**Background**

A hospital group is renewing the machines in its radiotherapy bunkers. It needs a radiotherapy linear accelerator with its own patient couch and built-in X-ray imaging. The machines run full lists every working day, and a stopped machine sends patients home. This is a premium product: accuracy and uptime come before price. Volume is 250 a year.

**Goals**

- At least two X-ray beams and three electron beams, up to 18 MeV.
- Treatment from every direction round the patient, with one full turn in 70 s or less.
- Fields up to 400 x 400 mm at the isocentre. Their outline must follow a tumour in steps of 6 mm or finer over the middle 180 mm. The field must also turn at least 140° either way.
- Beam axis within 1 mm of the isocentre at every angle.
- A light on the skin that shows the field to within 2 mm.
- Imaging of the patient in the treatment position, both across the treatment beam and with it. The imaging equipment must withdraw to leave staff room, and must stop all movement when touched.
- A couch for patients of 200 kg. Its top goes down to 700 mm and up to 1,500 mm, 200 mm to either side, 1,300 mm lengthwise and 80° round the isocentre either way. It sinks no more than 5 mm under the patient.
- After a stop or power cut, staff can still lower the patient.

**Constraints**

- Source to isocentre: 1,000 mm. At least 380 mm free between isocentre and head.
- Isocentre no higher than 1,450 mm; ceiling at 2,900 mm.
- Existing floor pit: 300 mm deep, 1.6 x 4.0 m. Total mass up to 12.5 t.
- Supply: 400 V three-phase, 45 kW in all; chilled water and compressed air.
- High-voltage power cabinets and console stand outside the room and are not part of this job.
- IEC 60601-2-1: at most 2 % through the field-shaping parts, and 0.1 % average leakage from the head.

# The design

**What governs the design**

The source stays 1,000 mm from the axis while tonnes of shielding and counterweight circle a patient, under a 2,900 mm ceiling. The couch holds 200 kg far out in front of its base, in a place where metal would spoil beam and images.

**Getting the beam round the patient**

1. **An open C-shaped gantry on one stand.** A closed ring would surround the patient and block a couch turned by 80°. The gantry swings within 1,260 mm. With the isocentre at 1,295 mm, it clears the floor disc by 34 mm and reaches 2,555 mm.

2. **The accelerating guide lies along the gantry, and a magnet turns the beam.** The guide has 26 copper cells of 52.5 mm, half a wavelength at 2,856 MHz: 1,365 mm. Upright above the target it would reach 1,295 + 1,000 + 1,365 = 3,660 mm, through the ceiling. The magnet turns the beam 270°, so that electrons of slightly different energy can meet again at the target. Its 14 mm gap needs 12,800 ampere-turns for 1.15 T; two coils of 250 turns at 30 A give 15,000.

3. **The klystron stays in the stand.** With solenoid and pulse tank it weighs 715 kg, which the gantry would otherwise carry and balance. Microwaves cross through a rotary joint on the axis. Twelve cables and hoses cross in a 400° wind-up round it, against 370° of gantry travel.

4. **Steel balances the head.** Ten 50 mm slabs weigh 0.74 m² x 0.5 m x 7,850 = 2.9 t. Plates close the neck to a box, because the head hangs about 2 m in front of the bearing.

5. **One slewing ring, one chain.** With estimated masses of 6.8 t before the arms are added, the gantry loads the ring with about 75 kN m. That is 4 x 75 / (18 x 0.812) = 21 kN on the worst of 18 M16 screws. Stopping from 6°/s in 1 s takes about 6,800 x 0.8² x 0.105 = 460 N m, and the imbalance with the arms parked is estimated at 375 N m. The drive gives 4,000 N m, a chain pull of 4,000 / 0.5175 = 7.7 kN. A bearing beside the pinion spares the reducer most of this pull's tilting moment. A toothed ring would save the chain, but its own teeth would wear; the chain can be changed with the gantry in place. A scale in the ring reads the gantry past the chain's slack.

**Shaping the field**

6. **Two pairs of jaws, then 120 leaves.** Jaws alone give only rectangles. The middle forty leaves of each bank are 5 mm wide at the isocentre, the outer twenty 10 mm. Tungsten alloy stops about 8 % of a 6 MV beam per millimetre. Jaws of 78 mm pass 0.2 % and leaves of 59.4 mm 0.9 %, or 1.3 % past their screw slots. Crowned jaw faces keep the field edge a tangent at every opening. A jaw weighs 326 N; its self-locking screw drive gives 600 N. The screw pulls 135 mm off centre on bushes 80 mm long, so at a friction of 0.15 they take 2 x 0.15 x 135 / 80 = 51 % of the pull. Lifting the jaw then needs about 660 N: missed, and a stronger drive must be fitted and tested.

7. **A seven-port carousel** holds two filters, four foils and a mirror. The mirror lies 130 mm from both target and light tip, so the light appears to come from the target.

**Imaging that folds away**

8. **Three folding arms** carry the X-ray tube and two panels. Fixed in place, they would crowd the patient and obstruct the turned couch. The tube arm is the heaviest case: about 37 kg carried 1.04 m ahead of the shoulder gives 380 N m when imaging, and links and drives add about 180. Stretched to the joints' stops, the sum is about 630. The shoulder reducer is rated at 688 N m, a margin too thin for estimated masses: the arm must be weighed, and its stops drawn in or the reducer enlarged if it falls short. Upper arms are closed boxes, since their load twists them. Tube hood, panel cases and elbow paddles sit on sprung switches.

**Holding 200 kg in front of the couch**

9. **A two-tier scissor lift.** The top travels from 630 to 1,700 mm. A column would have to fit 1,070 mm of stroke into about 310 mm, at least four moving stages. A single scissor would need arms longer than 1,300 mm in a body 1,030 mm long. Two tiers need 800 mm arms, but pull hard when flat: 2 x 5.45 kN / tan 8.2° = 76 kN. The screw is therefore solid under its lock nut, at 76,000 / 620 = 123 N/mm². Middle pins are 45 mm, the others 30.

10. **A telescopic top.** A sled moves 775 mm and carries the top twice as far. Single-stage rails would run under the patient. Here, at full reach, the sled ends 362 mm short of the isocentre and the rack under the top 238 mm, outside a 400 mm field at the isocentre's level; only two small straps at the top's edges go farther. The sled then bends by about 2,300 N m; two bars of 29 x 80 mm see 37 N/mm².

11. **The pit sets the turntable's height.** Beam 120, plate 24.5, ring, sprocket and spacer 66.5, arm 70, disc spacer 10 and disc 10 make 301 mm, so the disc stands 1 mm proud.

**Making 250 a year**

- Frames: S235 and S355 plate, cut and welded. Ring seats are ground after welding, which takes 0.5 mm off the plate.
- Double-curved covers: thermoformed flame-retardant ABS, 4 mm, with at least 1.3° draft. Injection tools of this size don't pay at 250. Shoulder housings are hollow and undercut, so they are rotationally moulded in PVC.
- Arm links: sand-cast A356, 750 of each a year; both joint seats are milled in one set-up.
- Guide cells: turned and milled copper, vacuum brazed in two sections that are then welded together.
- Motor housings and pins: turned. Brackets: cut from plate.
- Bought: slewing rings, chains, reducers, motors, klystron, gun, X-ray tube, panels, carbon-fibre top, and tungsten and lead to drawing.

**Cables that move**

- The collimator's cable rolls round a hub on a tray, clear of the beam.
- Couch cables follow the scissor arms round sheaves on the pivots, so the length they need changes by less than 100 mm over the lift's stroke.
- Arm cables pass through the hollow joints; the tube's high-voltage cables run outside in conduits.

**Assembly and service**

1. Level and grout the base; set the stand on its pads.
2. Fit the turntable; jack and shim the stand until the axes meet.
3. Fit and dowel the gantry's ring, fit its drive and bolt on the gantry frame; then fit the stand's plant, counterweight, magnet, shielding, klystron and guide.
4. Fit arms, collimator and gantry covers.
5. Build lift, slides and top.

A pin locks the gantry sprocket while chain or drive is changed. The turntable motor lifts out with its hatch, below the floor disc. The field lamp is reached under the hood.

**Check against the brief**

The model doesn't yet have the changes called for here: it still lacks the stronger jaw drives, the leaves' extra opening, the touch mats, the added room for the folded arms, the added lead with its clearance and balance, and the second gantry brake.

- Beams: two X-ray and four electron positions, to be tested. 1.15 T suits 20 MeV. There is no energy switch, so the low beams may spread in energy. The filters are alike, as are the foils; each needs matching to its beam.
- Full turn: met, 370° of travel, 60 s a turn.
- Field: missed. It is 400 mm across the leaves but about 397 mm along them, where the open leaves' round tips still reach in, and a 500 mm circle rounds off the corners. Before release each bank must open 1 mm farther: 1.5 x 0.506 = 0.8 mm is missing at the leaves. The buyer must say whether round corners will do, since a wider cone enlarges the whole head. Steps met, 5 mm over 200 mm. Rotation met, ±165°.
- Beam axis within 1 mm: to be tested. Frame sag alone is estimated at 0.5 mm.
- Light field within 2 mm: to be tested.
- Imaging and withdrawal: met by the arms' travel. Extended, the arms are estimated to sag 2 to 4 mm, to be measured and corrected by gantry angle. Stop on touch: missed in part. Tube hood, panel cases and elbow paddles have switches; the links' flanks and the shoulders have none, nor has the treatment head. Before release pressure-sensitive mats must cover these places and halt every axis, whose run-on after a touch is to be measured; under the head they use some of the 53 mm to spare. The arms must fold with more room for them, since a parked forearm all but touches its shoulder's motor cowl, and the shoulder's load must then be summed again.
- Couch travel: met, 630 to 1,700 mm high, ±250 mm, 1,550 mm and ±95°.
- Couch load: 200 kg met at rest in the sled's bars, 37 N/mm² against a yield point of 345. Fatigue at their welds isn't worked out, nor is the lift's screw against its steel's strength with notch and fatigue; both must be before release; scissor arms, pins, rollers, rails and all else that carries it to be tested. The lift's motor is rated for 5.5 kN against a load of 5.45 kN, without friction in the pivots: this must be added, and a stronger motor fitted unless its 8.5 kN peak covers the start. Sinking under 5 mm: to be tested.
- Lowering after a stop or power cut: a battery feeds the lift; both cases to be tested.
- Source distance 1,000 mm and head clearance 433 mm before the mats are added: met.
- Isocentre 1,295 mm and height 2,555 mm: met. Lifting the klystron out of its solenoid takes 2,840 mm, only 60 below the ceiling, so the hoist must hold it from the side.
- Pit: met in plan, 1,430 x 3,625 mm. The depth is missed: the stack takes 301 mm, and whatever levelling lifts the frame, the floor disc stands proud as well. The stack must get thinner, or the buyer must say whether the floor may be made up to it.
- Mass: about 11 t by estimate, but the lead, its balance and the second brake come on top; they must be summed before 12.5 t can be called met.
- Supply: 400 V met; chilled water and compressed air have their connections, but the load on the 25 kW heat exchanger is to be summed; 45 kW to be tested. Ratings inside the machine add up to about 16 kW, leaving 29 kW for the outside cabinets.
- Shaping parts under 2 %: met through jaws and leaf bodies; joints between leaves and their round tips to be tested.
- Head leakage 0.1 %: probably missed at the thinnest line. An estimated 50 g/cm² equals 28 mm of tungsten alloy and passes about 11 % of what heads that way. It needs a survey and added lead before release; hoses, cables and field lamp beside the magnet must make way for the lead, and the counterweight must balance it.
- Uptime on full daily lists: not shown; wear of chains, screws and bushes, and the time to change them, are to be tested.
- Price: not costed.
- Weakness that can't stay: the gantry has one chain and one brake, so a broken chain leaves its imbalance unheld. Before release a second power-off brake must grip the gantry itself and close when ring scale and motor encoder disagree; its torque is to be worked out with the arms at their worst, and its hold tested with the chain off.

design.py (build123d, millimetres) builds the pieces and their assembly, and ends with product, the parts list, where each made piece names the folder of its shop programs. Part 1 of 7:

FILE: design.py
import math
from collections import defaultdict, namedtuple
from functools import cache

from build123d import *


# ---------------------------------------------------------------- Sizes
# Gantry pieces are drawn about the isocentre with the head up; stand and couch pieces about the floor under it.
ISO, SAD, SWING = 1295, 1000, 1260  # isocentre height, target to axis, swing radius
GANTRY_ANGLE, GANTRY_TRAVEL, COLLIMATOR_TRAVEL, TURNTABLE_TRAVEL = 125, 185, 165, 95

WALL, SEAM, TRIM, DRAFT = 4, 3, 30, 1.3  # wall, gap between covers, what a form runs on past its trim line, least draft
NOSE_Y, HEAD_SEAM_Y, STRIP_Y, REAR_SEAM_Y, BACK_Y = -545, 400, 1240, 1325, 1920
HEAD_SIDE = [(405, -325), (448, HEAD_SEAM_Y), (551, 1400)]  # the hood's side in plan
HOOD_RIM_Z, HOOD_TILT, HOOD_STEP, CROWN_R = 872, 3.5, 18, 1150
DOME, DOME_AT, HOOD_EDGE = (365, 480, 260), (0, 10, SWING - 260), 150  # half axes, middle
CHIN_Z, CHIN_HOLE_R, NECK_Z, WAIST_Z = 715, 370, 332, -350  # the chin comes off over the collimator's cradle
THROAT = [(HEAD_SEAM_Y - TRIM, CHIN_Z + 1), (800, 595), (1055, NECK_Z - TRIM)]
NECK_PORT, NECK_PORT_Z, BLANK = 25, 412, (345, 88)  # the pointer's port in the throat, and its blank
FACE_Y, FACE_LEAN, CENTRE_HALF, CENTRE_WALL, CENTRE_CORNER = 1015, 3.5, 518, 3, 30  # the display's face on the axis
WINDOW_TOP, WINDOW_BOTTOM, WINDOW_H, DIAL_R, DIAL_HOLE = 520, 560, 490, 165, 310
KEEL_R, KEEL_HALF, BAY_HALF, BAY_TOP = 1222, 574, 288, -466  # counterweight end and the MV panel's bay
BAY_BACK, POST_D, SLEEVE_FLANGE, SLEEVE_PLAY = 884, 20, (18, 1), 0.2
FLANK_R, FLANK_Z = 2400, -780  # the bow of its flanks
APRON_Y, APRON_Z, APRON_LEAN = 742, -550, 2.5
LAMP_X, LAMP_Z, LAMP, LAMP_SINK = 352, (-697, -857), (32, 68), 3  # the two slots on each side of the apron, at the ends of a sunk channel
DRUM_R, DRUM_SEAM_Z, FACE_Z, FACE_T, FACE_R = 400, 582, 442, 8, 282  # collimator; its latches end 433 from the isocentre
COLLIMATOR_ANGLE, EYE_L, EYE_H = 90, 250, 76  # and the four windows on its scale

# Imaging arms: x along the parked upper arm, z along the three axes
SHOULDER_X, SHOULDER_Y, PORTAL_SHOULDER = 630, 1070, (0, 1145, -520)
UPPER_L, FORE_L, FOLD = 505, 435, 22  # link lengths, and the angle between them when parked
REACHED = {"detector": (66, 125, 149), "tube": (51.5, 128, 76.5), "portal": (53, 110, 147)}  # shoulder, elbow and wrist when imaging
ARM_TRAVEL = {"detector": (105, 158, 158), "tube": (85, 140, 90), "portal": (76, 158, 158)}
ROOT_R, LINK_R, WRIST_REACH = 98, 94, 100
PLATE_Y = -WRIST_REACH - 10  # front of the plate that a wrist carries
CHEEK_R, CHEEK_BACK, CHEEK_Z = 105, 205, (-325, -200, 215, 305)
HOOD_BROW = [(258, -398), (0, -385), (-230, -275)]  # the tube hood's face in plan
TUBE_HOOD_H, TUBE_HOOD_RISE, TUBE_CHIN_Z, TUBE_CHIN_X, TUBE_CHIN_R = 510, 15, -350, 145, 460
CASE, CASE_X, SENSOR, SENSOR_X, SENSOR_Y = (590, 544, 150), 102, (350, 460), 180, -270  # kV panel
PORTAL_BACK = PORTAL_SHOULDER[1] - FORE_L * math.sin(math.radians(FOLD)) - WRIST_REACH
PORTAL_Z, PORTAL_FIELD = -935, (455, 300)

# Stand
STAND_SIDE, STAND_TOP, STAND_Y, STAND_Z = [(622, 0), (598, 1400), (470, 2420)], 2505, (1985, 3200), 210

# Couch
COUCH, COUCH_Y, COUCH_CORNER = (620, 1030), -1345, 45
PLINTH, PLINTH_Z, NOSE_SEAM_Y = [(345, -1900), (345, -730), (250, -450)], 150, -836
TOP, TOP_Z, TOP_FRONT, TOP_SEAM_Y = (530, 2200, 60), 700, -600, -1140  # the head extension ends at the seam
PLATFORM_Z, CARRIAGE_Z, DECK_Z = 438, 478, 582  # top of the lift, underside and top of the carriage

# Base frame and stand frame
PIT, BEAM, BEAM_X, BEAM_Y, FOOT_Y, PAD, PLATE = 300, 120, 520, (-470, 2900), (2150, 2800), 220, 25
SEAT_T, BEARING_T, SHIM = 24.5, 39.5, 2  # ring seats: plates of 25 and 40, stress relieved and ground flat after welding; shims are chosen on site
DISC_D, PIT_R, PIT_Z = 1321, 690, BEAM + SEAT_T - PIT  # floor disc, pit wall, top of the pit plate
DAM_Y, DUCT, DUCT_END, LUG = (-200, PIT_R + 25), 100, 1900, 80  # between the dams the pit stays free of grout
BEARING_BACK, HOOP_Y, HOOP_T, GUSSET_X, SKIN = 2170, (2010, 3163), 12, 440, 2
BEARING_Y = BEARING_BACK - BEARING_T
KLYSTRON_Y, TANK_Z, COIL_Z, FEED_Z = 2860, 760, 1400, 1550
WAVEGUIDE, WAVEGUIDE_BORE, WAVEGUIDE_FLANGE = (76.2, 38.1), (72.1, 34), 135  # WR-284 with round UG-53 flanges, each sold with its gas seal
STOP_ANGLE, DOOR_TILT, DOOR_RIM, DOOR_H, ROOF_ARC, ROOF_Y = 3, 4, (488, 0, 1315), 2200, 40, (2008, 3177)

# Slewing rings and their chain drives
Ring = namedtuple("Ring", "outer split inner high screw bolts outer_circle inner_circle")
Chain = namedtuple("Chain", "pitch roller wide wheel pinion apart links pin pin_l")
MAIN_RING, TABLE_RING = Ring(1000, 880, 760, 80, 16, 18, 944, 812), Ring(570, 512, 452, 40, 8, 12, 542, 484)
MAIN_CHAIN, TABLE_CHAIN = Chain(25.4, 15.88, 15, 128, 13, 943, 156, 8.28, 36.1), Chain(12.7, 8.51, 7, 144, 15, 520, 174, 4.45, 17)  # ISO 606 16B-1 and 08B-1
Idler = namedtuple("Idler", "teeth stud stud_screw sink plate wide screw screw_l screws slack throw")  # from its place on a nominal chain it goes back by slack, and on by throw, which takes up two links
IDLERS, IDLER_SHARE = {"Main": Idler(12, 40, ("Cap", 16, 50), 17, 30, 70, 16, 50, (70, 190), 10, 70), "Table": Idler(16, 24, ("Sunk", 12, 35), 0, 10, 36, 10, 35, (50, 115), 7, 35)}, 0.72  # and how far along the strand each stands
DOWEL_D, MOTOR_TURN, HATCH_T, HATCH_HOLE, HATCH_Y = 12, 120, 12, (146, 400), 145
PINION_BEARING, PINION_BEARING_Z = (125, 70, 24), 40  # 5.4 clear of the chain's pins; the connecting link has its clip on the open side
WIND_UP_D, WIND_UP_BORE, GLAND_L = 690, 150, 10
GLANDS = {"48 V": (120, 150), "24 V": (60, 150), "earth": (180, 150), "signals": (-120, 150), "stator": (-60, 150), "anode": (-180, 150), "cathode": (-180, 230),
          "coils": (-120, 230), "air": (120, 230), "flow": (60, 230), "return": (-60, 230), "focus": (180, 230)}  # x and z on the gantry

# Strain-wave joints, sizes 50 and 40: z = 0 is the mounting face, the motor above, the output below
Gear = namedtuple("Gear", "name flange body circle output output_circle output_screw wave stator rotor rated peak")
LARGE, SMALL = Gear("Large", 190, 157, 174, 124, 90, 12, 110, 130, 76, 688, 1534), Gear("Small", 160, 127, 144, 100, 72, 10, 88, 100, 58, 382, 841)
GEAR_RATIO, OUTPUT_Z, FLANGE_T, STATOR_Z, MOTOR_TOP, BRAKE_T, ENCODER_T, SHAFT_D, SHAFT_BORE = 160, -52, 16, (24, 66), 82, 26, 14, 25, 18
CABLE_TUBE = (16, 12)
ROTOR_LIP_D, ROTOR_BEARING_T, ROTOR_FLOAT, BRAKE_BACK = 42, 12, 0.1, 4  # the rotor's bearing takes the wave generator's thrust both ways, between a lip and the brake
ROTOR_BEARING_Z = MOTOR_TOP - ROTOR_FLOAT - ROTOR_BEARING_T
MOUNT_Z, LINK_H, LINK_WALL, LINK_FLOOR, LINK_COVER_H, UPPER_RIM, FORE_RIM = 35, 87, 7, 14, 81, -105, 106
STANDOFF_L, LINK_SEAM = LINK_H - LINK_FLOOR + LINK_COVER_H - WALL, 1.4
SHELF_ROOT, SHELF_W, GUARD_POSTS, ROTO_WALL = -280, 200, (105, 150), 5
HAND_HOLE, STANDOFF_HOLE, SPOT_FACE = 130, 20, 2  # the upper arm is twisted by what it carries: it is a closed box, with a hand hole over each flange's screws
SHELF_GUSSET, SHELF_GUSSET_Y = (160, 82, 12), (12, SHELF_W - 12)  # long, high, thick: they end inside the centre cover
WRIST = (UPPER_L - FORE_L * math.cos(math.radians(FOLD)), -FORE_L * math.sin(math.radians(FOLD)))
SHELF_NOTCH, SHELF_SLOTS, COWL_GAP, LEAD_Z = ((1260, 33), (400, 62)), ((92, 130), (-48, 210)), 30, 45
COWL_H, SHELF_TIES = CHEEK_Z[2] - MOUNT_Z - 4, [(-240, 40), (-130, 165), (40, 130)]
ANCHOR, ANCHOR_X, ANCHOR_SCREWS, CONDUIT_D, CONDUIT_Z = (54, 34, 86), 95, [(-8, 53), (8, 53)], 26, -275
PLUG_WAY, PLUG_WAY_Z, TUBE_WELLS = (60, 42), 5, {"anode": (58, -272), "cathode": (58, -218), "stator": (40, -180)}  # an IEC 60526 plug of 40 passes beside a cable of 17
COVER_PLAY, SWITCH_H, GUARD_LEAD = 4, 14, -30  # the imagers' covers float on their switches
CASE_VENTS, CASE_VENT_Y, CASE_VENT = (-180, 0, 180), -205, (140, 7)
TONGUE_Z, PANEL_TRAVEL, PANEL_RAIL_X, PANEL_RAIL, PANEL_GAP = MOUNT_Z + OUTPUT_Z - 10, 160, 102, 464, 40  # each panel slides sideways on its wrist
CARRIER, CARRIER_Y, PANEL_SCREW, HANGER_Z = (119, 65), PLATE_Y - 16, (150, PLATE_Y - 17.5), 110  # CARRIER: half sizes
PORTAL_BASE = Plane(PORTAL_SHOULDER, x_dir=(0, 0, -1), z_dir=(1, 0, 0)).location
FOCUS, PORT, PORT_RECESS, GRILLE_HOLE, GRILLE_PITCH = (9, -245), (380, 116), (436, 184), 13, 19

# Gantry frame and beam line
FRAME_X, FRAME_BACK, HEAD_Z, DECK_TOP, BULKHEAD_Z, UPPER_BULKHEAD_Z = 300, 1875, 800, 900, -215, 380
# Deck, web, throat plate and upper bulkhead close the neck to a box: at the isocentre the head sags 0.5 when up and 0.2 when on its side
HEAD_BACK, NECK_FRONT, NECK_PLATE, RISER_WAY, DUCT_X = 720, 1080, 20, (160, 1350), 150  # RISER_WAY: half width and front of the way for waveguide, cables and hoses
THROAT_RUN = Vector(0, HEAD_BACK - NECK_FRONT, HEAD_Z - SEAT_T - UPPER_BULKHEAD_Z - PLATE)
HUB = (390, 20, BEARING_Y - MAIN_RING.high - MAIN_CHAIN.wide - BEARING_T - FRAME_BACK - 40)  # inner radius, wall, length
SLAB, COUNTERWEIGHTS, COUNTERWEIGHT_TOP = 50, 10, -460
COUNTERWEIGHT_RODS, SHIELD_RODS = [(x, z) for x in (-400, 0, 400) for z in (-580, -900)], [(x, y) for x in (-225, 225) for y in (-220, 200)]
GUIDE_Z, GUIDE_Y, CELL, CELLS, CELL_D, COUPLER, SADDLE_Y = 1030, 160, 52.5, 26, 100, 24, (790, 1310)  # half a wavelength at 2856 MHz
CAVITY_R, COUPLING_R, IRIS_R, REGISTER_R = 37.89, 38.23, 5, 39  # with noses and slots, both cavities ring at 2856 MHz
WEB, COUPLING_L, NOSE, SLOT, SLOT_R, TUNER = 3.5, 4, (9, 5), (20, 10.5), 26, (6, 8)  # the slots couple the cavities by 4.7 %, in the pi / 2 mode
CUP_L, CAVITY_L = CELL - WEB - COUPLING_L, CELL - 2 * WEB - COUPLING_L
CAVITY_Z, FOCUS_COIL, FOCUS_GAP = WEB - 2 + CAVITY_L / 2, (200, 120, 440), 15
WINDOW_AT = (0, GUIDE_Y + CELL * COUPLER + CAVITY_Z, GUIDE_Z - 110)
FEED_IRIS, FEED_FLAT, WINDOW_DISC = 32, 40, 3  # under its flat the wall is 3 thick on average: a coupling factor of about 1.9
WINDOW_SADDLE = (85, 44, 6)  # a brazing land of 5 or more round the waveguide's bore
WATER_TUBE, WATER_ANGLE, WATER_ENDS = (8, 6), 20, (-24, CELL * CELLS + 5)  # a hairpin on each flank of the guide
WATER_AT = Vector((CELL_D + WATER_TUBE[0]) / 2, 0).rotate(Axis.Z, WATER_ANGLE)
POLE_R, POLE_GAP, POLE_NOTCH, MAGNET_COIL_R = 75, 14, (20, 41, 12), 98  # notch: apex behind the centre, depth, radius. At 1.15 T, 20 MeV turn 270 degrees between radii of 59 and 64
BEND_AT, MAGNET_HALF, MAGNET_TOP, TARGET_DECK = (0, -60, 1090), 70, 1195, HEAD_Z + 3 * SLAB
TARGET_Y, PIPE_X, CF_CIRCLE, GASKET = (-282, 14), 15, 58.7, (48.2, 36.8, 2)
SHIELD_BACK, CHEEK_HALF, CROWN_TAIL, DECK_DOWELS = 290, 125, (110, 1140), [(100, 200), (-100, 100)]
SHIELD_TOP, COIL_WAY = HEAD_Z + 6 * SLAB, (45, 1112)  # x and z of the ways to the magnet's coils
TARGET_STROKE, TARGET_TABLE_Y, TARGET_SWITCH = 40, -250, (8, 30, 14)
CF_SEAT = [(24.15, 0), (24.15, 1.45), (23.15, 1.45), (20.95, 0.65), (20.95, 1.45)]  # ISO 3669 DN40 CF, radius and depth: recess of 48.3, knife edge of 41.9 with a flank of 20 degrees
CAROUSEL_R, CAROUSEL_Z, PORTS, PORT_D = 130, 845, 7, 80  # a port passes the primary cone of 14 degrees; the first holds the mirror
# The light leaves its tip on the carousel's axis. The mirror stands at 45 degrees, as far from the tip as from the target, so the tip's image is the target
LIGHT_Z, LIGHT_TIP_D, MIRROR_Y, MIRROR_W, MIRROR_PORT = SAD - CAROUSEL_R, 12, (-26, 40), 74, (-74, 45)
CHAMBER_BORE, CHAMBER_H, CROSSHAIR = 104, 28, 220  # below the mirror the light passes the ion chamber and the crosshair window, so both are clear

# Collimator
CRADLE_Z, CRADLE_R, CRADLE_HALF, CRADLE_T, LEAF_DECK_Z = 697, 366, 186, 12, 544
JAW, JAW_CROWN, JAW_TAIL, WING_L, WING_Y = (118, 200, 78), 160, 96, 80, (-126, 150)  # right across its travel a jaw covers the primary cone behind it
JAW_RODS, JAW_SCREW, JAW_AXIS, JAW_ROD_D, JAW_BUSH_D, NUT_D, NUT_L = 108, 135, 30, 20, 24, 16, 25
JAWS = {"upper": (SAD - 280, 90, 38, (-32, 67)), "lower": (SAD - 367, 0, 46, (-9, 85))}  # top, bearing, face as drawn, travel of the face
LEAF_Z, LEAF, LEAF_TIP, LEAF_TRAVEL, LEAF_ROWS = LEAF_DECK_Z - 50, (150, 59.4), 102, 76, (7.5, 22.5)
LEAF_REACH, LEAF_NOSE = SAD - LEAF_Z, (6, 0.5)  # the thread on each leaf motor's gearhead
LEAF_PITCH, LEAF_TONGUE, LEAF_RIB, GROOVE_W = 5 * LEAF_REACH / SAD, (0.4, 15), (0.7, 31.5), 1.5  # 5 at the isocentre; tongue: depth, half height; rib: half width, reach
LEAF_GAP, BANK_X, BANK_HALF, BANK_RAIL_Y, BANK_SCREW = 0.1, (125, 255), 110, 150, (195, LEAF_Z + 10)
BANK_RUNNERS, BANK_RAIL_HOLES = (170, 232), range(50, 251, 40)  # two blocks on each rail keep a bank square, since its screw pulls at one side
FACE_POSTS, FACE_WINDOW = [(x, y) for x in (-70, 70) for y in (-248, 248)], (230, 226)  # the 400 field is 223 wide here
TRAY_R, TRAY_W, TRAY_SINK, SOCKET_Y = 246, 270, 2, -168  # the sunk way for trays in the interface plate, and the reader in it
BOWL_FLAT, BOWL_EDGE, BOWL_RISE = FACE_R + 22, DRUM_R - 8, 16
BOWL_SLOPE = math.degrees(math.atan2(BOWL_RISE, BOWL_EDGE - BOWL_FLAT))
SKIRT_HOLE, BOWL_HOLE, SCALE_PITCH, SCALE_TICKS = 696, 470, 10, 19
BOARD, BOARD_HOLES, BOARD_Z = (200, 110, 1.6), (92, 47), 605
BOARD_PLUGS = {"in": (-80, 30), "out": (80, 30), "jaw": (80, -12), "bank": (80, -30), "leaves": (-80, -30)}
# The collimator's cable runs round a fixed hub, turns back, and lies in the ring's bore: the loop rolls on a tray, clear of beam and jaws
LOOP_HUB, LOOP_TRAY, LOOP_POST_R, LOOP_R, LOOP_CABLE, LOOP_GAP = (180, 150), (446, 3), 185, 215, 7, 2  # LOOP_R: the outer run; LOOP_GAP: from hub to tray
LOOP_IN, LOOP_OUT, LOOP_CLEAT = Vector(-158, -100), Vector(-172, 0), 45  # through the head plate, through the cradle, and from there to each cleat
LOOP_WRAP, LOOP_DIVE = 68, (120, 138)  # degrees on the hub as drawn; the bearings between which the cable dives through the tray

# Couch mechanism
SPACER_T = 19.5
TABLE_STACK = TABLE_RING.high + TABLE_CHAIN.wide + SPACER_T  # ring, sprocket and spacer
TABLE_Z, TABLE_T, DOUBLER_T, NECK_T = PIT_Z + TABLE_STACK, 70, 30, 40
CHASSIS_Z, RISER_Y, RIB_X, RIB_Y = 46, -555, 232.5, (-1785, -908)
RIB_NOSE, MIDDLE_PIN_D, MIDDLE_BUSH_D = [(-580, CHASSIS_Z + NECK_T), (-810, PLINTH_Z - 8)], 45, 50  # the middle pin bears 1.5 times the screw's pull
SCISSOR_L, SCISSOR_W, SCISSOR_T, PIVOT_Y, PIVOT_Z, PIVOT_DROP, PIN_D, INNER_X, OUTER_X = 800, 66, 20, -940, 95, 34, 30, 187.5, 210
SCISSOR_BELLY, ROLLER_X, YOKE, YOKE_PIN_L, THRUST_L = 90, RIB_X + 3, (INNER_X - 0.5, 50, 45), 100, 90  # YOKE: half sizes
ROLLER, TRACK_PLAY, TRACK, TRACK_Y, END_PLAY, ROLLER_CAP = (47, 20, 14), 0.05, 336, PIVOT_Y - 628, 0.03, (42, 6)  # the tracks are ground after welding, the axles shimmed
PLATFORM_T, LIFT_RANGE, LIFT_LEAD, THRUST_Y, YOKE_BORE = 12, (630, 1700), 10, -1287, 63
STAGE = (PLATFORM_Z - PLATFORM_T - PIVOT_DROP - PIVOT_Z) / 2
SPAN = math.sqrt(SCISSOR_L ** 2 - STAGE ** 2)
Guide = namedtuple("Guide", "rail_w rail_h high wide long holes screw")
CROSS_GUIDE, LONG_GUIDE, RAIL_PITCH, RAIL_STOP = Guide(23, 22, 40, 48, 98, (35, 35), 6), Guide(20, 17.5, 30, 44, 78, (36, 32), 5), 60, 4
CROSS_TRAVEL, CROSS_RAIL_Y, CROSS_RAIL_GAP = 250, 400, 70
CROSS_RAIL = 2 * (CROSS_TRAVEL + RAIL_STOP) + CROSS_GUIDE.long
# The long slide is a telescope: the sled runs on the carriage, and the top as far again on the sled. Its front edge goes from 650 before the isocentre to 900 past it
SLED_TRAVEL, LONG_BLOCK_Y, TOP_BLOCK_Y = (-25, 750), (-435, 165), (-1385, -1035)
LONG_RAIL, TOP_RAIL = (SLED_TRAVEL[1] - SLED_TRAVEL[0] + ahead - behind + LONG_GUIDE.long + 2 * RAIL_STOP for behind, ahead in (LONG_BLOCK_Y, TOP_BLOCK_Y))
LONG_RAIL_Y, TOP_RAIL_Y = (sum(LONG_BLOCK_Y) - sum(SLED_TRAVEL)) / 2, (sum(TOP_BLOCK_Y) + sum(SLED_TRAVEL)) / 2
SLED_X, SLED_Y, SLED_Z, SLED_T = (146, 175), (TOP_RAIL_Y - TOP_RAIL / 2, LONG_RAIL_Y + LONG_RAIL / 2), (DECK_Z + 7, DECK_Z + 47), 5
LONG_RAIL_Z, TOP_RAIL_Z, BRACKET_T, BRACKET_Y = DECK_Z + 24, DECK_Z + 29, 15, (-480, 410)
# Where the top's moment bends them the sled's bars are 80 deep, and run in two ways in the carriage; the plate ends behind the place where the loaded top comes lowest
SLED_BELLY, SLED_STEP_Y, SLED_PLATE_Y, LEDGE = 40, -290, -170, (6, 3)
SLED_WAY, SLED_WAY_Y, SLED_WAY_Z = SLED_X[1] - SLED_X[0] + 6, SLED_STEP_Y + SLED_TRAVEL[1] + 2, SLED_Z[0] - SLED_BELLY - 3
BRACKET_X, TOP_SADDLE_X, RACK_SCREWS = SLED_X[0] - LONG_GUIDE.high - BRACKET_T / 2, SLED_X[1] + LONG_GUIDE.high + PLATE / 2, (-375, -125, 125, 375)
PINION_R, CROSS_PINION_Y, LONG_PINION, DOUBLER_R, DOUBLER_AT, LONG_RACK = 30, 120, (45, -280), 20, (-55, -440), 820
BUSH_D, PLEATS, SKIRT_Z, PLINTH_HOLE, CARRIAGE_HOLE = 34, 20, (345, 462), (512, 890), (300, 910)
CARRIAGE_RIB_Y, GLIDE_R = (-400, -50, CROSS_RAIL_Y), 640
LID_Y, LID_H, LID_T, LID_POSTS, EDGE_L = (-336, 60), 20, 3, [(-270, -140), *[(x, y) for x in (-270, 0, 270) for y in (-310, 35)]], 920  # the lid lies level with the skirt's edge
CHAIN_AT, CHAIN_R, CHAIN_END, CHAIN_NECK, CHAIN_HOLE = (-27, -100), 40, (54, 38, 19), 10, 26  # the energy chain lies on its side under the lid; its moving end, and the brackets
SHEAVE_X, SHEAVE_R, CABLE_LANE, CLEAT_Y, CLEAT_H = 155, 22, 9, (20, 280), 19
INDEX_PITCH, KEYPAD_Y, KEYPAD_Z, PEG_X, PEG_Z, CORD = 140, 290, 518, 235, 550, (110, 510)
LOOP_Z = CRADLE_Z + CRADLE_T + LID_H + LOOP_TRAY[1]  # top of the collimator's cable tray, which stands on the same spacers as the lid

# A bush closes by 0.04 to 0.05 as it is pressed in: jaw rods and scissor axles are ground under size, to f7
UNDERSIZE = 0.04

# Screws are of class 10.9 and studs of 8.8; on gantry and couch those that clamp only metal go in with medium thread-locker.
# It would crack plastics, so screws that pass them have a nylon patch instead: the gantry covers' clamp steel sleeves, with 8 N m; those that bear on plastics take 1 N m.
# Pitch, clearance hole, cap head, key:
THREAD = {3: (0.5, 3.4, 5.5, 2.5), 4: (0.7, 4.5, 7, 3), 5: (0.8, 5.5, 8.5, 4), 6: (1, 6.6, 10, 5), 8: (1.25, 9, 13, 6),
          10: (1.5, 11, 16, 8), 12: (1.75, 13.5, 18, 10), 16: (2, 17.5, 24, 14), 20: (2.5, 22, 30, 17)}
X, Y, Z = Vector(1, 0, 0), Vector(0, 1, 0), Vector(0, 0, 1)
FOOTED = (Align.CENTER, Align.CENTER, Align.MIN)

STEEL, STRONG_STEEL, ALUMINIUM, SHEET_ALUMINIUM, COVER = "mild steel S235", "structural steel S355", "aluminium 6061-T6", "aluminium 5052-H32", "ABS V0"
GREY_BLUE, ARM_GREY, STAND_GREY, FRAME_GREY, COUCH_GREY = "#aebbc4 paint", "#98a2aa paint", "#3f4246 paint", "#c4c4bc paint", "#bdb8ae paint"


# ---------------------------------------------------------------- Drawing aids
def sin(degrees):
    return math.sin(math.radians(degrees))


def cos(degrees):
    return math.cos(math.radians(degrees))


def level(z):
    return Plane.XY.offset(z)


def front(y):
    """A sketch in x and z that faces the couch."""
    return Plane.XZ.offset(-y)


def side(x):
    return Plane.YZ.offset(x)


def both_sides(points):
    """A closed outline from its right half."""
    return [*points, *[(-x, y) for x, y in points[::-1]]]


def rounded(face, radius):
    return face.fillet_2d(radius, face.vertices())


def creases(part):
    """The edges at which two faces meet at an angle."""
    faces = {}
    for face in part.faces():
        for edge in face.edges():
            faces.setdefault(edge, []).append(face)
    return [e for e, pair in faces.items() if len(pair) == 2 and pair[0].normal_at(e @ 0.5).dot(pair[1].normal_at(e @ 0.5)) < 0.99]


def ring_of(count, radius, z, start=0):
    return [(radius * cos(start + 360 * k / count), radius * sin(start + 360 * k / count), z) for k in range(count)]


def grid(xs, ys, zs):
    return [(x, y, z) for x in xs for y in ys for z in zs]


def pair(half, middle=0):
    return (middle - half, middle + half)


def block(xs, ys, zs, mode=Mode.ADD):
    """A box between three pairs of faces."""
    with Locations(Pos(*(sum(span) / 2 for span in (xs, ys, zs)))):
        Box(*(abs(b - a) for a, b in (xs, ys, zs)), mode=mode)


def boss(d, start, way, length, mode=Mode.ADD):
    """A cylinder from a point along a direction."""
    with Locations(Plane(start, z_dir=way)):
        Cylinder(d / 2, length, align=FOOTED, mode=mode)


def bore(d, start, way, length):
    boss(d, start, way, length, Mode.SUBTRACT)


def turned(*outline):
    """A body of revolution about z from its half section (r, z)."""
    revolve(Plane.XZ * Face(Wire.make_polygon(outline)), Axis.Z)


def sleeve(outer, inner, z0, z1):
    turned((inner / 2, z0), (outer / 2, z0), (outer / 2, z1), (inner / 2, z1))


def shell(form, wall=WALL):
    """A cover's wall: its outer body less the room inside."""
    add(form(0))
    add(form(wall), mode=Mode.SUBTRACT)


def hood_inset(z):
    return (z - HOOD_RIM_Z) * sin(4.5)


def hood_rake(z):
    return (z - 900) * sin(7)


def chin_inset(z):
    return HOOD_STEP + (HOOD_RIM_Z - z) * sin(2)


def chin_rake(z):
    return (900 - z) * sin(13)


def rear_inset(y):
    return (y - REAR_SEAM_Y) * sin(DRAFT)


def drafted(outline, t, y, *ys):
    """A cover's side walls, which have their outline at y and narrow toward the front."""
    return loft([front(at) * outline(t + (y - at) * sin(DRAFT)) for at in ys], ruled=True, mode=Mode.PRIVATE)


def on_wall(at, way, y):
    """The place and normal of such a wall, where without draft it would pass through a point and face that way."""
    return Vector(at) + way * (Vector(at).Y - y) * sin(DRAFT), (way - Y * sin(DRAFT)).normalized()


def keel_inset(y):
    return 14 + (1300 - y) * sin(2.7)


# Half the inner width of each cover at (y, z), for its posts
def head_half(y, inset):
    bow = Edge.make_three_point_arc(*HEAD_SIDE)
    return bow.arc_center.X - math.sqrt((bow.radius + inset + WALL) ** 2 - (y - bow.arc_center.Y) ** 2)


def hood_half(y, z):
    return head_half(y - hood_rake(z), hood_inset(z))


def chin_half(y, z):
    return head_half(y - chin_rake(z), chin_inset(z))


def neck_half(y, z):
    return head_half(y, HOOD_STEP + 3)


def centre_half(y, z):
    return CENTRE_HALF - CENTRE_WALL


def flank_half(inset, z):
    return KEEL_HALF - FLANK_R + math.sqrt((FLANK_R - inset) ** 2 - (z - FLANK_Z) ** 2)


def keel_half(y, z):
    return flank_half(keel_inset(y) + WALL, z)


def rear_half(y, z):
    return flank_half(0, WAIST_Z) - WALL - rear_inset(y)


POSTS = {"Hood front post": (hood_half, [(0, 940)]), "Hood rear post": (hood_half, [(1100, 895)]),
         "Chin front post": (chin_half, [(-170, 825)]), "Chin rear post": (chin_half, [(340, 810)]),
         "Neck front post": (neck_half, [(480, 805)]), "Neck rear post": (neck_half, [(1170, 400), (1170, 740)]),
         "Centre post": (centre_half, [(1300, -280), (1300, 270)]),
         "Keel upper post": (keel_half, [(1180, -520)]), "Keel lower post": (keel_half, [(1180, -980)]),
         "Rear long post": (rear_half, [(1520, -260), (1520, 860)]), "Rear short post": (rear_half, [(1820, -260), (1820, 860)])}


def post_end(name, k=0):
    """Where a post meets its cover, and the cover's normal there."""
    half, (y, z) = POSTS[name][0], POSTS[name][1][k]
    return Vector(half(y, z), y, z), Vector(2, half(y - 1, z) - half(y + 1, z), half(y, z - 1) - half(y, z + 1)).normalized()


def on_bow(bow, degrees, inset=0):
    """A point (x, z) of one of the cabinet's arcs, as a vector, and the normal there."""
    out = Vector(cos(degrees), 0, sin(degrees))
    return Vector(bow.arc_center.X, 0, bow.arc_center.Y) + out * (bow.radius - inset), out


def blank_arc():
    """Where the port's blank begins on the throat's arc, and its angle."""
    degrees = math.degrees(BLANK[1] / THROAT_BOW.radius)
    return math.degrees(math.asin((NECK_PORT_Z - THROAT_BOW.arc_center.Y) / THROAT_BOW.radius)) - degrees / 2, degrees


def neck_port():
    """The middle of the port, and the way into it."""
    start, degrees = blank_arc()
    way = Vector(0, cos(start + degrees / 2), sin(start + degrees / 2))
    return Vector(0, *tuple(THROAT_BOW.arc_center)[:2]) + way * THROAT_BOW.radius, way


THROAT_BOW = Edge.make_three_point_arc(*THROAT)
DOOR_BOW = Edge.make_three_point_arc(*STAND_SIDE)
ROOF_BOW = Edge.make_three_point_arc(STAND_SIDE[2], (0, STAND_TOP), (-STAND_SIDE[2][0], STAND_SIDE[2][1]))


# ---------------------------------------------------------------- Outer bodies of the covers, each less a wall t
def head_plan(inset):
    """The head and neck from above."""
    (x0, y0), _, (_, back) = HEAD_SIDE
    nose, bow = Edge.make_three_point_arc((-x0, y0), (0, NOSE_Y), (x0, y0)), Edge.make_three_point_arc(*HEAD_SIDE)
    with BuildSketch() as plan:
        with Locations(Pos(nose.arc_center) * Rot(0, 0, 90)):
            Circle(nose.radius - inset)
        Polygon(*both_sides([(600, nose.arc_center.Y), (600, back - inset)]), align=None)
        with Locations([(x, bow.arc_center.Y) for x in pair(bow.arc_center.X)]), Locations(Rot(0, 0, 90)):
            Circle(bow.radius + inset, mode=Mode.SUBTRACT)
        fillet(plan.vertices().sort_by(Axis.Y)[:2], 220 - inset)
    return plan.sketch.face()


def keel_outline(inset, top=-100):
    """The counterweight end from the front: two bowed flanks and an arc about the gantry axis."""
    with BuildSketch() as outline:
        with Locations(Rot(0, 0, 90)):
            Circle(KEEL_R - inset)
        for hand in (1, -1):
            with Locations(Pos(hand * (KEEL_HALF - FLANK_R), FLANK_Z) * Rot(0, 0, 90)):
                Circle(FLANK_R - inset, mode=Mode.INTERSECT)
        split(bisect_by=front(top))
    return outline.sketch.face()


def hood_rim(rise=0):
    return Plane((0, 0, HOOD_RIM_Z + rise), x_dir=(1, 0, 0), z_dir=(0, sin(HOOD_TILT), cos(HOOD_TILT)))


@cache
def hood_form(t):
    with BuildPart() as form:
        loft([Pos(0, hood_rake(z), z) * head_plan(hood_inset(z) + t) for z in (740 - t, 1200)], ruled=True)
        with Locations(Plane((0, 400, 0), x_dir=(0, 0, -1), z_dir=(0, 1, 0))):
            Cone(CROWN_R + 12 - t, CROWN_R - t, 2200, mode=Mode.INTERSECT)
        fillet([e for e in creases(form.part) if e.bounding_box().min.Z > 900 and e.center().Y < 1300], HOOD_EDGE - t)
        with Locations(DOME_AT):
            add(dome([half - t for half in DOME]))
        fillet([e for e in creases(form.part) if e.center().Z > 1000 and e.center().Y < 600], 60 + t)
    return form.part


def dome(halves):
    """The cap of an ellipsoid."""
    with BuildPart() as cap:
        Sphere(100, rotation=(90, 0, -90))
        split(bisect_by=level(5))
    return cap.part.solid().transform_geometry(Matrix([[halves[0] / 100, 0, 0, 0], [0, halves[1] / 100, 0, 0], [0, 0, halves[2] / 100, 0], [0, 0, 0, 1]]))


@cache
def chin_form(t):
    with BuildPart() as form:
        loft([Pos(0, chin_rake(z), z) * head_plan(chin_inset(z) + t) for z in (CHIN_Z - 10, 960 + t)], ruled=True)
        split(bisect_by=level(CHIN_Z + t))
        split(bisect_by=Plane((0, HEAD_SEAM_Y + TRIM + t, CHIN_Z), z_dir=(0, -1, 0.1)))
        fillet([e for e in form.faces().sort_by(Axis.Z)[0].edges() if e.center().Y < HEAD_SEAM_Y], 32 - t)
    return form.part


@cache
def neck_form(t):
    (y0, z0), (y1, z1), (y2, z2) = THROAT
    with BuildPart() as form:
        with BuildSketch(level(200)) as plan:  # it swells to a raised strip along the rear seam
            foot = neck_half(STRIP_Y - 30, 0) + WALL
            Polygon(*both_sides([(foot - 30 - 1.12 * t, STRIP_Y - 90), (foot + 150 - 1.12 * t, STRIP_Y + 270)]), align=None)
            add(head_plan(6 + t), mode=Mode.INTERSECT)
            add(head_plan(HOOD_STEP + 3 + t))
            fillet(plan.vertices().filter_by_position(Axis.Y, STRIP_Y - 60, STRIP_Y + 60), 30)
        extrude(amount=800)
        with BuildSketch(Plane.YZ):
            with Locations(THROAT_BOW.arc_center):
                Circle(THROAT_BOW.radius + t)
            with Locations((y0 - 500 - t, 600)):
                Rectangle(1000, 1000)
        extrude(amount=700, both=True, mode=Mode.SUBTRACT)
        fillet([e for e in creases(form.part) if e.bounding_box().size.Y > 300 and e.bounding_box().size.Z > 200], 32 - t)
        with BuildSketch(Plane.YZ):
            Polygon((0, z2 + 20 - t), (1360 + t, z2 - 20 - t), (1360 + t, 930 + t), (0, 880 + t), align=None)
        extrude(amount=700, both=True, mode=Mode.INTERSECT)
    return form.part


def display_face(depth=0):
    return Plane((0, FACE_Y, 0), x_dir=(1, 0, 0), z_dir=(0, -cos(FACE_LEAN), sin(FACE_LEAN))).offset(-depth)


@cache
def keel_form(t):
    top = WAIST_Z + TRIM + t
    with BuildPart() as form:
        loft([front(y) * keel_outline(keel_inset(y) + t) for y in (700, 1300)], ruled=True)
        with BuildSketch(Plane((0, APRON_Y + t, APRON_Z), x_dir=(1, 0, 0), z_dir=(0, -sin(APRON_LEAN), cos(APRON_LEAN)))) as plan:
            Polygon(*both_sides([(420, 0), (700, 70), (700, 800)]), align=None)
            fillet(plan.vertices().group_by(Axis.Y)[0], 300)
        extrude(amount=900, both=True, mode=Mode.INTERSECT)
        fillet([e for e in creases(form.part) if e.center().Y < 900 and e.bounding_box().size.Z > 500], 70 - t)
        with BuildSketch(Plane.YZ) as shelf:
            Polygon((600, APRON_Z - 72), (960, APRON_Z + 112), (1012, -290), (1400, -290), (1400, 0), (600, 0), align=None)
            fillet(shelf.vertices().sort_by_distance((960, APRON_Z + 112))[0], 130)
            if t:
                offset(amount=t, kind=Kind.INTERSECTION)
        extrude(amount=700, both=True, mode=Mode.SUBTRACT)
        fillet([e for e in creases(form.part) if e.center().Y < 1200 and -700 < e.center().Z < -300], 20 - t)
        fillet([e for e in creases(form.part) if e.center().Y < 1200 and e.center().Z < -900], 36 - t)
        band = ((STRIP_Y - 48 + t / 5, 24), (STRIP_Y + t / 5, 3), (REAR_SEAM_Y + TRIM + t, -1))  # the raised strip along the rear seam
        loft([front(y) * rounded(keel_outline(t + inset), 50 - t - inset / 2) for y, inset in band], ruled=True)
        split(bisect_by=level(top), keep=Keep.BOTTOM)
        for y0, y1, radius in ((STRIP_Y - 5, STRIP_Y + 5, 20 - t), (STRIP_Y - 50, STRIP_Y - 5, 16 + t)):
            fillet([e for e in creases(form.part) if y0 < e.center().Y < y1 and e.center().Z < top - 5], radius)
        with BuildSketch(apron(LAMP_SINK + t)):
            with Locations([(x, sum(LAMP_Z) / 2 - APRON_Z) for x in pair(LAMP_X)]):
                RectangleRounded(LAMP[0] + 4 + 0.44 * t, LAMP_Z[0] - LAMP_Z[1] + LAMP[1] + 4 + 0.44 * t, 11 + 0.22 * t)
        extrude(amount=LAMP_SINK + 1, taper=-65, mode=Mode.SUBTRACT)
    return form.part


def rear_outline(inset):
    """The gantry from behind."""
    with BuildSketch() as outline:
        with Locations(Rot(0, 0, -90)):
            Circle(CROWN_R - inset)
        with Locations((0, FLANK_Z)):
            Rectangle(2 * (flank_half(0, WAIST_Z) - inset), 2400, align=(Align.CENTER, Align.MIN), mode=Mode.INTERSECT)
        add(keel_outline(inset))
        for row, radius in ((-1, HOOD_EDGE - inset), (1, 500 + inset), (0, 50 - inset)):
            fillet(outline.vertices().group_by(Axis.Y, tol_digits=1)[row], radius)
    return outline.sketch.face()


@cache
def rear_form(t):
    with BuildPart() as form:
        start = REAR_SEAM_Y - TRIM - t
        walls = extrude(rear_outline(t + rear_inset(start)), BACK_Y + 14 - t - start, taper=DRAFT, mode=Mode.PRIVATE)
        add(Plane((0, start, 0), x_dir=-X, z_dir=Y) * walls)
        fillet(form.faces().sort_by(Axis.Y)[-1].edges(), 32 - t)
    return form.part


@cache
def shoulder_form(t):
    """Two round cheeks and the pillar behind the drum, about the shoulder's axis."""
    with BuildPart() as form:
        with BuildSketch(level(CHEEK_Z[0] + t)) as plan:
            with BuildLine():
                r = CHEEK_R - t
                ThreePointArc((-r, 0), (0, -r), (r, 0))
                Polyline((r, 0), (r, CHEEK_BACK - t), (-r, CHEEK_BACK - t), (-r, 0))
            make_face()
            fillet(plan.vertices().group_by(Axis.Y)[-1], 48 - t)
        extrude(amount=CHEEK_Z[3] - CHEEK_Z[0] - 2 * t)
        fillet(creases(form.part), 36 - t)
        with BuildSketch(Plane.YZ):
            with Locations((CHEEK_R + 3 - 200, (CHEEK_Z[1] + CHEEK_Z[2]) / 2)):
                RectangleRounded(400 + 2 * t, CHEEK_Z[2] - CHEEK_Z[1] + 2 * t, 8 + t)
        extrude(amount=200, both=True, mode=Mode.SUBTRACT)
        fillet(creases(form.part), 9 - t)
    return form.part


def port_face():
    at, out = on_wall((HOOD_BROW[0][0], FOCUS[1], 0), X, PLATE_Y)
    return Plane(at, x_dir=Z.cross(out), z_dir=out)


@cache
def tube_hood_form(t):
    """About the wrist's axis; the beam leaves toward +x."""
    back = -WRIST_REACH + TRIM + t
    with BuildPart() as form:
        brow = Edge.make_three_point_arc(*HOOD_BROW)
        with BuildSketch(level(-400)):
            with Locations(brow.arc_center):
                Circle(brow.radius - t)
        extrude(amount=800)
        add(drafted(lambda inset: tube_outline(inset, 60), t, PLATE_Y, back, -450), mode=Mode.INTERSECT)
        split(bisect_by=port_face().offset(-t), keep=Keep.BOTTOM)
        fillet([e for e in creases(form.part) if e.center().Y < back - 50 and e.center().X < HOOD_BROW[0][0] - 20], 42 - t)
        fillet([e for e in creases(form.part) if e.center().Y < back - 50], 14 - t)
        with BuildPart(mode=Mode.PRIVATE) as chin:  # the fin in which the tube's cables turn
            add(drafted(fin_outline, t, PLATE_Y, back, -400))
            split(bisect_by=Plane((TUBE_CHIN_X, -325, -240), z_dir=(0.2, 1, 0.55)).offset(t))
            split(bisect_by=level(-205), keep=Keep.BOTTOM)
            fillet([e for e in creases(chin.part) if e.center().Y < back - 50 and e.center().Z < -210], 16 - t)
        add(chin.part)
        fillet([e for e in creases(form.part) if e.center().Y < back - 20], 6 + t)
    return form.part


def fin_outline(inset):
    with BuildSketch() as outline:
        with Locations((100, TUBE_CHIN_Z + TUBE_CHIN_R)):
            Circle(TUBE_CHIN_R - inset)
        Polygon((inset - 160, -400), (TUBE_CHIN_X - inset, -400), (TUBE_CHIN_X - inset, -170), (inset - 160, -170), align=None, mode=Mode.INTERSECT)
        fillet(outline.vertices(), 28 - inset)
    return outline.sketch.face()


def tube_outline(inset, beyond=0):
    inner, outer = HOOD_BROW[0][0] + beyond, HOOD_BROW[2][0]
    with BuildSketch() as outline:
        with Locations(((inner + outer) / 2, TUBE_HOOD_RISE)):
            Rectangle(inner - outer - 2 * inset, TUBE_HOOD_H - 2 * inset)
        for row, radius in ((0, 55), (-1, 14 + beyond / 4)):
            fillet(outline.vertices().group_by(Axis.X)[row], radius - inset)
    return outline.sketch.face()


def detector_outline(inset):
    with BuildSketch() as outline:
        with Locations((CASE_X, 0)):
            RectangleRounded(CASE[0] - 2 * inset, CASE[1] - 2 * inset, 26 - inset)
    return outline.sketch.face()


@cache
def detector_form(t):
    face = -WRIST_REACH - CASE[2]
    with BuildPart() as form:
        add(drafted(detector_outline, t, PLATE_Y, -WRIST_REACH + TRIM + t, face + t))
        fillet(form.faces().sort_by(Axis.Y)[0].edges(), 12 - t)
        with BuildSketch(front(SENSOR_Y + t)):  # the raised frame round the sensor
            with Locations((SENSOR_X, 0)):
                RectangleRounded(SENSOR[0] + 24 - 1.7 * t, SENSOR[1] + 24 - 1.7 * t, 30 - 0.85 * t)
        extrude(amount=-24, taper=-10)
        with BuildSketch(front(face + 10 + t)):  # the finger hollow
            with Locations((CASE_X - CASE[0] / 2 + 85, 0)):
                RectangleRounded(44 + 0.83 * t, SENSOR[1] + 0.83 * t, 20 + 0.41 * t)
        extrude(amount=12, taper=-45, mode=Mode.SUBTRACT)
        edges = lambda y, frame: [e for e in creases(form.part) if abs(e.center().Y - y - t) < 0.1 and (e.center().X > -50) == frame]
        for y, frame, radius in ((SENSOR_Y, True, 11 - t), (face, True, 6 + t), (face, False, 14 - t), (face + 10, False, 10 + t)):
            fillet(edges(y, frame), radius)
    return form.part


def portal_outline(inset):
    with BuildSketch() as outline:
        Circle(KEEL_R - 44 - inset)
        with Locations((0, BAY_TOP - 20 - inset)):
            Rectangle(2 * (BAY_HALF - 7 - inset), 1000, align=(Align.CENTER, Align.MAX), mode=Mode.INTERSECT)
    return outline.sketch.face()


def apron(depth=0):
    return Plane((0, APRON_Y, APRON_Z), x_dir=(1, 0, 0), z_dir=(0, -cos(APRON_LEAN), -sin(APRON_LEAN))).offset(-depth)

@cache
def portal_form(t):
    """The MV panel's case, which shuts its bay."""
    with BuildPart() as form:
        add(drafted(portal_outline, t, PORTAL_BACK - 10, PORTAL_BACK + TRIM + t, 700))
        split(bisect_by=apron(t), keep=Keep.BOTTOM)
        split(bisect_by=Plane((0, APRON_Y, APRON_Z + 4), z_dir=(0, -sin(30), cos(30))).offset(-t), keep=Keep.BOTTOM)
        fillet([e for e in creases(form.part) if abs(e.center().X) < 1 and APRON_Y + 50 < e.center().Y < PORTAL_BACK], 60 - t)
        fillet([e for e in creases(form.part) if abs(e.center().X) > 200 and e.center().Y < PORTAL_BACK + TRIM - 1 and e.length < 400], 24 - t)
        fillet([e for e in creases(form.part) if e.center().Y < APRON_Y + 50], 14 - t)
        with BuildSketch(apron(4 + t)):  # the sunk field over the sensor
            with Locations((0, PORTAL_Z - APRON_Z)):
                RectangleRounded(PORTAL_FIELD[0] + 0.44 * t, PORTAL_FIELD[1] + 0.44 * t, 8 + 0.22 * t)
        extrude(amount=5, taper=-65, mode=Mode.SUBTRACT)
    return form.part


def link_plan(length, root_r, inset):
    with BuildSketch() as plan:
        with BuildLine():
            a, b, lean = root_r - inset, LINK_R - inset, math.degrees(math.asin((root_r - LINK_R) / length))
            near, far = (a * sin(lean), a * cos(lean)), (length + b * sin(lean), b * cos(lean))
            ThreePointArc(near, (-a, 0), (near[0], -near[1]))
            Line((near[0], -near[1]), (far[0], -far[1]))
            ThreePointArc((far[0], -far[1]), (length + b, 0), far)
            Line(far, near)
        make_face()
    return plan.sketch.face()


def link_form(length, root_r, height, edge, t, floor=None):
    """Half a link, with its rim on z = 0 and with draft."""
    top, low = height - (t if floor is None else floor), -TRIM if t else 0
    with BuildPart() as form:
        loft([level(z) * link_plan(length, root_r, t + z * sin(2.6)) for z in (low, top)], ruled=True)
        fillet(form.faces().sort_by(Axis.Z)[-1].edges(), max(edge - t, 3))
    return form.part


def turned_form(profile, radii, t):
    """A cover of revolution from its outline (r, z), with a radius at some of its corners."""
    with BuildPart() as form:
        with BuildSketch(Plane.XZ) as section:
            Polygon(*both_sides(profile), align=None)
            for corner, radius in radii.items():
                fillet(section.vertices().sort_by_distance(profile[corner])[0], radius)
            if t:
                offset(amount=-t, kind=Kind.INTERSECTION)
            split(bisect_by=Plane.YZ)
        revolve(axis=Axis.Z)
    return form.part


def skirt_form(t):
    return turned_form([(DRUM_R + 4, DRUM_SEAM_Z - TRIM), (DRUM_R - 1, CHIN_Z - SEAM), (CRADLE_R + 11, CHIN_Z - SEAM), (CRADLE_R + 2, CRADLE_Z)], {1: 13, 2: 14}, t)


def bowl_form(t):
    return turned_form([(BOWL_FLAT, FACE_Z + FACE_T), (BOWL_EDGE, FACE_Z + FACE_T + BOWL_RISE), (DRUM_R + 3, DRUM_SEAM_Z + TRIM)], {0: 100, 1: 48}, t)


def stand_outline(inset, foot=STAND_Z):
    """The cabinet from the front."""
    with BuildSketch() as outline:
        with BuildLine():
            ThreePointArc(*STAND_SIDE)
            ThreePointArc(STAND_SIDE[2], (0, STAND_TOP), (-STAND_SIDE[2][0], STAND_SIDE[2][1]))
            ThreePointArc(*[(-x, z) for x, z in STAND_SIDE[::-1]])
            Line((-STAND_SIDE[0][0], 0), STAND_SIDE[0])
        make_face()
        if inset:
            offset(amount=-inset, kind=Kind.INTERSECTION)
        split(bisect_by=Plane.XZ.offset(-foot), keep=Keep.BOTTOM)
    return outline.sketch.face()


@cache
def door_form(t):
    with BuildPart() as form:
        sizes = lambda x: (STAND_Y[1] - STAND_Y[0] - 2 * t + 2 * (STAND_SIDE[0][0] - x) * sin(3), DOOR_H + 140 + 2 * t - x * sin(6))
        loft([side(x) * Pos(sum(STAND_Y) / 2, DOOR_RIM[2] + 5) * Face.make_rect(*sizes(x)) for x in (320 - t, 700)])
        with BuildSketch(front(STAND_Y[1] + 100)):
            with Locations(Pos(DOOR_BOW.arc_center) * Rot(0, 0, 90)):
                Circle(DOOR_BOW.radius - t)
        extrude(amount=1500, mode=Mode.INTERSECT)
        fillet([e for e in creases(form.part) if e.geom_type != GeomType.LINE], 22 - t)
    return form.part


def plinth_plan(inset):
    with BuildSketch() as plan:
        Polygon(*both_sides(PLINTH), align=None)
        fillet(plan.vertices(), 85)
        if inset:
            offset(amount=-inset)
    return plan.sketch.face()


@cache
def plinth_form(t):
    with BuildPart() as form:
        loft([level(-20 - t) * plinth_plan(t), level(82 - t) * plinth_plan(t + 5)], ruled=True)
        fillet(form.faces().sort_by(Axis.Z)[-1].edges(), 12 - t)
        with BuildPart(mode=Mode.PRIVATE) as tier:
            loft([level(40) * plinth_plan(t + 22), level(PLINTH_Z - t) * plinth_plan(t + 28)], ruled=True)
            split(bisect_by=Plane((0, COUCH_Y + COUCH[1] / 2 + 40, PLINTH_Z), z_dir=(0, sin(8), cos(8))).offset(-t), keep=Keep.BOTTOM)
            fillet(tier.edges().filter_by(Axis.X).sort_by_distance((0, COUCH_Y + COUCH[1] / 2 + 40, PLINTH_Z))[0], 100 - t)
            fillet([e for e in creases(tier.part) if e.center().Z > 60], 14 - t)
        add(tier.part)
        fillet([e for e in creases(form.part) if e.center().Z > 60], 5 + t)
    return form.part


def carriage_form(t):
    with BuildPart() as form:
        plan = lambda inset: rounded(Face.make_rect(COUCH[0] - 2 * inset, COUCH[1] - 2 * inset), COUCH_CORNER - inset)
        loft([level(z) * plan(t + (z - KEYPAD_Z) * sin(DRAFT)) for z in (SKIRT_Z[1] - TRIM - t, DECK_Z + WALL - t)], ruled=True)
        fillet(form.faces().sort_by(Axis.Z)[-1].edges(), 16 - t)
    return form.part


# ---------------------------------------------------------------- Layout: where each copy stands, what holds it, and when it goes in
Hole = namedtuple("Hole", "at out d length kind sink")
PLACES, PLACE, HOLES, SCREWS = defaultdict(list), {}, defaultdict(dict), {}
BODIES, JOINS, ORDER, JOINTS, COUPLES, LOOPS, DRIVES, TOOLS, CABLES = defaultdict(list), [], [], [], [], [], [], [], []


def several(copies):
    return [copies] if isinstance(copies, str) else list(copies)


class Bench:
    """A frame of reference on one body, and the list of steps in which its pieces are fitted."""

    def __init__(self, frame, body, steps):
        self.frame, self.body, self.steps, self.case = frame, body, steps, None

    def on(self, at=Location(), body=None):
        return Bench(self.frame * at, body or self.body, self.steps)

    def aside(self):
        return Bench(self.frame, self.body, [])

    def point(self, at):
        return [round(v, 4) for v in (self.frame * Pos(at)).position]

    def way(self, way):
        return [round(v, 6) for v in (self.frame * Pos(way)).position - self.frame.position]

    def copy(self, piece, at=Location(), body=None, **joins):
        PLACES[piece].append(self.frame * at)
        name = f"{piece}-{len(PLACES[piece])}"
        PLACE[name] = self.frame * at
        BODIES[body or self.body].append(name)
        JOINS.extend([name, other, how] for how, others in joins.items() for other in several(others))
        return name

    def step(self, copies, way=Z, travel=300):
        """way: a direction, several moves from the place outward, or how it is laid in place."""
        how = {"in_place": way} if isinstance(way, str) else {"path": [self.way(v) for v in way]} if isinstance(way, list) else {"from": self.way(way), "travel": travel}
        self.steps.append({"put": several(copies), **(how if self.steps else {})})
        return copies

    def put(self, piece, at=Location(), way=Z, travel=300, **joins):
        return self.step(self.copy(piece, at, **joins), way, travel)

    def bring(self, name, group, way=Z, travel=300):
        ORDER.append({"group": name, "steps": group.steps})
        self.step("@" + name, way, travel)

    def hole(self, copy, at, out, d, length, kind, sink=0):
        local = Bench(PLACE[copy].inverse() * self.frame, None, None)
        hole = Hole(Vector(local.point(at)), Vector(local.way(out)), d, length, kind, sink)
        HOLES[copy.rpartition("-")[0]].setdefault(tuple(round(v + 0.003, 1) for v in (*hole.at, *hole.out)), hole)

    def screw(self, kind, d, length, seats, out, through, into, sink=0, piece=None, then=()):
        """Screws whose heads bear at the seats: clearance holes in what they pass, a thread in what they enter. then: further moves on the way out."""
        name, copies = piece or f"{kind} screw M{d}x{length}", []
        if not piece:
            SCREWS[name] = (kind, d, length)
        for k, at in enumerate(seats):
            copies.append(self.copy(name, Plane(at, z_dir=out).location))
            for n, other in enumerate(several(through)):
                self.hole(other, at, out, d, length, "sunk" if kind == "Sunk" and n == 0 else "clear", sink * (n == 0))
            self.hole(into if isinstance(into, str) else into[k], at, out, d, length, "tap", (sink + 8) * (kind == "Set"))
        return self.step(copies, [out * (length + sink + 2), *then] if then else out, length + sink + 2)

    def dowel(self, d, length, seats, out, through, into, sink=0):
        """Pins in holes that are reamed through all the pieces together, once these are aligned."""
        name = f"Dowel {d}x{length}"
        SCREWS[name] = ("Dowel", d, length)
        for at in seats:
            for other in (*several(through), into):
                self.hole(other, at, out, d, length + sink, "dowel")
        self.step([self.copy(name, Plane(Vector(at) - out * sink, z_dir=-out).location, press=into) for at in seats], out, length + sink + 2)

    def joint(self, name, kind, at=(0, 0, 0), axis=Z, span=None, moves=None, **more):
        JOINTS.append({"name": name, "type": kind, "on": self.body, "moves": moves or name, "at": self.point(at), "axis": self.way(axis), **({"range": list(span)} if span else {}), **more})

    def via(self, *points):
        """Corners of a cable's way, on this body."""
        return [(self.body, Vector(self.point(p))) for p in points]


def drive(joint, by, rated, peak, speed, brake=True):
    DRIVES.append({"joint": joint, "by": list(by), "rated": rated, "peak": peak, "speed": speed, "brake": brake})


def couple(follows, driver, between, **how):
    COUPLES.append({"follows": follows, "drive": driver, "between": list(between), **how})


def gear_joint(b, gear, name, mount, output_body, sign=-1):
    """Reducer, frameless motor, brake and encoder round one hollow shaft. Gives the output, the motor's housing and its two halves."""
    size, rotor_body, brake_top = gear.name, name + " rotor", MOTOR_TOP + BRAKE_T
    housing, output, wave = b.step([b.copy(size + " reducer"), b.copy(size + " reducer output", body=output_body), b.copy(size + " wave generator", body=rotor_body)], Z, 150)
    shaft = b.put("Rotor shaft", travel=110, body=rotor_body, press=wave)
    rotor = b.put(size + " rotor", travel=110, body=rotor_body, press=shaft)
    motor = b.aside()
    can = motor.put(size + " motor housing")
    stator = motor.put(size + " stator", way=-Z, travel=60, glue=can)
    b.bring(name + " motor", motor, Z, 115)
    b.screw("Cap", 8, 40, ring_of(8, gear.circle / 2, FLANGE_T + 10, 22.5), Z, [can, housing], mount)
    seat = b.on(Pos(0, 0, ROTOR_BEARING_Z))
    seat.step([seat.copy("Rotor bearing outer", press=can), seat.copy("Rotor bearing inner", body=rotor_body, press=shaft)], Z, 70)
    brake, _ = b.step([b.copy("Brake", Pos(0, 0, MOTOR_TOP)), b.copy("Brake hub", Pos(0, 0, MOTOR_TOP), rotor_body, glue=shaft)], Z, 50)  # retaining compound
    tube = b.put("Cable tube", travel=180, body=output_body, glue=output)  # it keeps the cable off the spinning shaft, and brings the output's angle up to the encoder
    encoder, *_ = b.step([b.copy("Encoder", Pos(0, 0, brake_top)), b.copy("Encoder ring", Pos(0, 0, brake_top), rotor_body, glue=shaft),
                          b.copy("Output ring", Pos(0, 0, brake_top), output_body, glue=tube)], Z, 25)
    b.screw("Cap", 4, 50, ring_of(3, 42, brake_top + ENCODER_T), Z, [encoder, brake], can)
    b.joint(rotor_body, "hinge")
    couple(rotor_body, name, (wave, output), ratio=sign * GEAR_RATIO, unit=True)
    return output, can, (stator, rotor)


def slewing_ring(b, ring, size, plate, body):
    outer, inner = b.step([b.copy(size + " ring outer"), b.copy(size + " ring inner", body=body)])
    b.screw("Cap", ring.screw, ring.high, ring_of(ring.bolts, ring.outer_circle / 2, 0.65 * ring.high), Z, outer, plate, sink=0.3 * ring.high)
    b.dowel(DOWEL_D, 60, ring_of(2, ring.outer_circle / 2, 0.95 * ring.high, 180 / ring.bolts), Z, outer, plate, sink=ring.high - 40)
    return inner


def pitch_radius(chain, teeth):
    return chain.pitch / 2 / sin(180 / teeth)


def motor_place(z):
    return Pos(0, TABLE_CHAIN.apart, z) * Rot(0, 0, MOTOR_TURN)


def on_strand(chain):
    """Where the idler's slide crosses the wheels' common tangent; x points outward."""
    big, small = pitch_radius(chain, chain.wheel), pitch_radius(chain, chain.pinion)
    out = X.rotate(Axis.Z, math.degrees(math.asin((big - small) / chain.apart)))
    return Plane(out * (big + IDLER_SHARE * (small - big)) + Y * IDLER_SHARE * chain.apart, x_dir=out, z_dir=Z).location


@cache
def idler_place(chain, idler):
    """How far out from that tangent the idler stands when the chain is taut, its middle, and the bearings at which the chain leaves wheel and pinion for it."""
    big, small, r = (pitch_radius(chain, teeth) for teeth in (chain.wheel, chain.pinion, idler.teeth))
    lean, span = math.degrees(math.asin((big - small) / chain.apart)), [-4 * r, r]
    for _ in range(30):
        out = sum(span) / 2
        at = (on_strand(chain) * Pos(out, 0)).position
        to = at - Y * chain.apart
        a = math.degrees(math.atan2(at.Y, at.X) - math.acos((big + r) / at.length))
        b = math.degrees(math.atan2(to.Y, to.X) + math.acos((small + r) / to.length))
        strands = chain.apart * cos(lean) + math.sqrt(at.length ** 2 - (big + r) ** 2) + math.sqrt(to.length ** 2 - (small + r) ** 2)
        wraps = chain.wheel * (180 + lean + a) + idler.teeth * (a - b) + chain.pinion * (180 - lean - b)
        span[strands / chain.pitch + wraps / 360 < chain.links] = out
    return out, at, a, b


def tensioner(b, size, chain, plate, name, wheel, belt):
    """An idler sprocket on a slotted plate, which bends one strand in between the wheels."""
    idler, body = IDLERS[size], name + " idler"
    here = b.on(on_strand(chain) * Pos(idler_place(chain, idler)[0], 0, 0))
    group = here.aside()
    slide = group.put(size + " tensioner")
    stud, sprocket = group.step([group.copy(size + " idler stud"), group.copy(size + " idler", body=body)])
    group.screw(*idler.stud_screw, [(0, 0, idler.sink)], -Z, slide, stud, sink=idler.sink)
    here.bring(body, group, [X * chain.pitch, Z * 200])
    here.screw("Cap", idler.screw, idler.screw_l, grid(idler.screws, [0], [idler.plate]), Z, [], plate)
    here.joint(body, "hinge")
    couple(body, name, (sprocket, wheel), belt=belt, crossed=True)
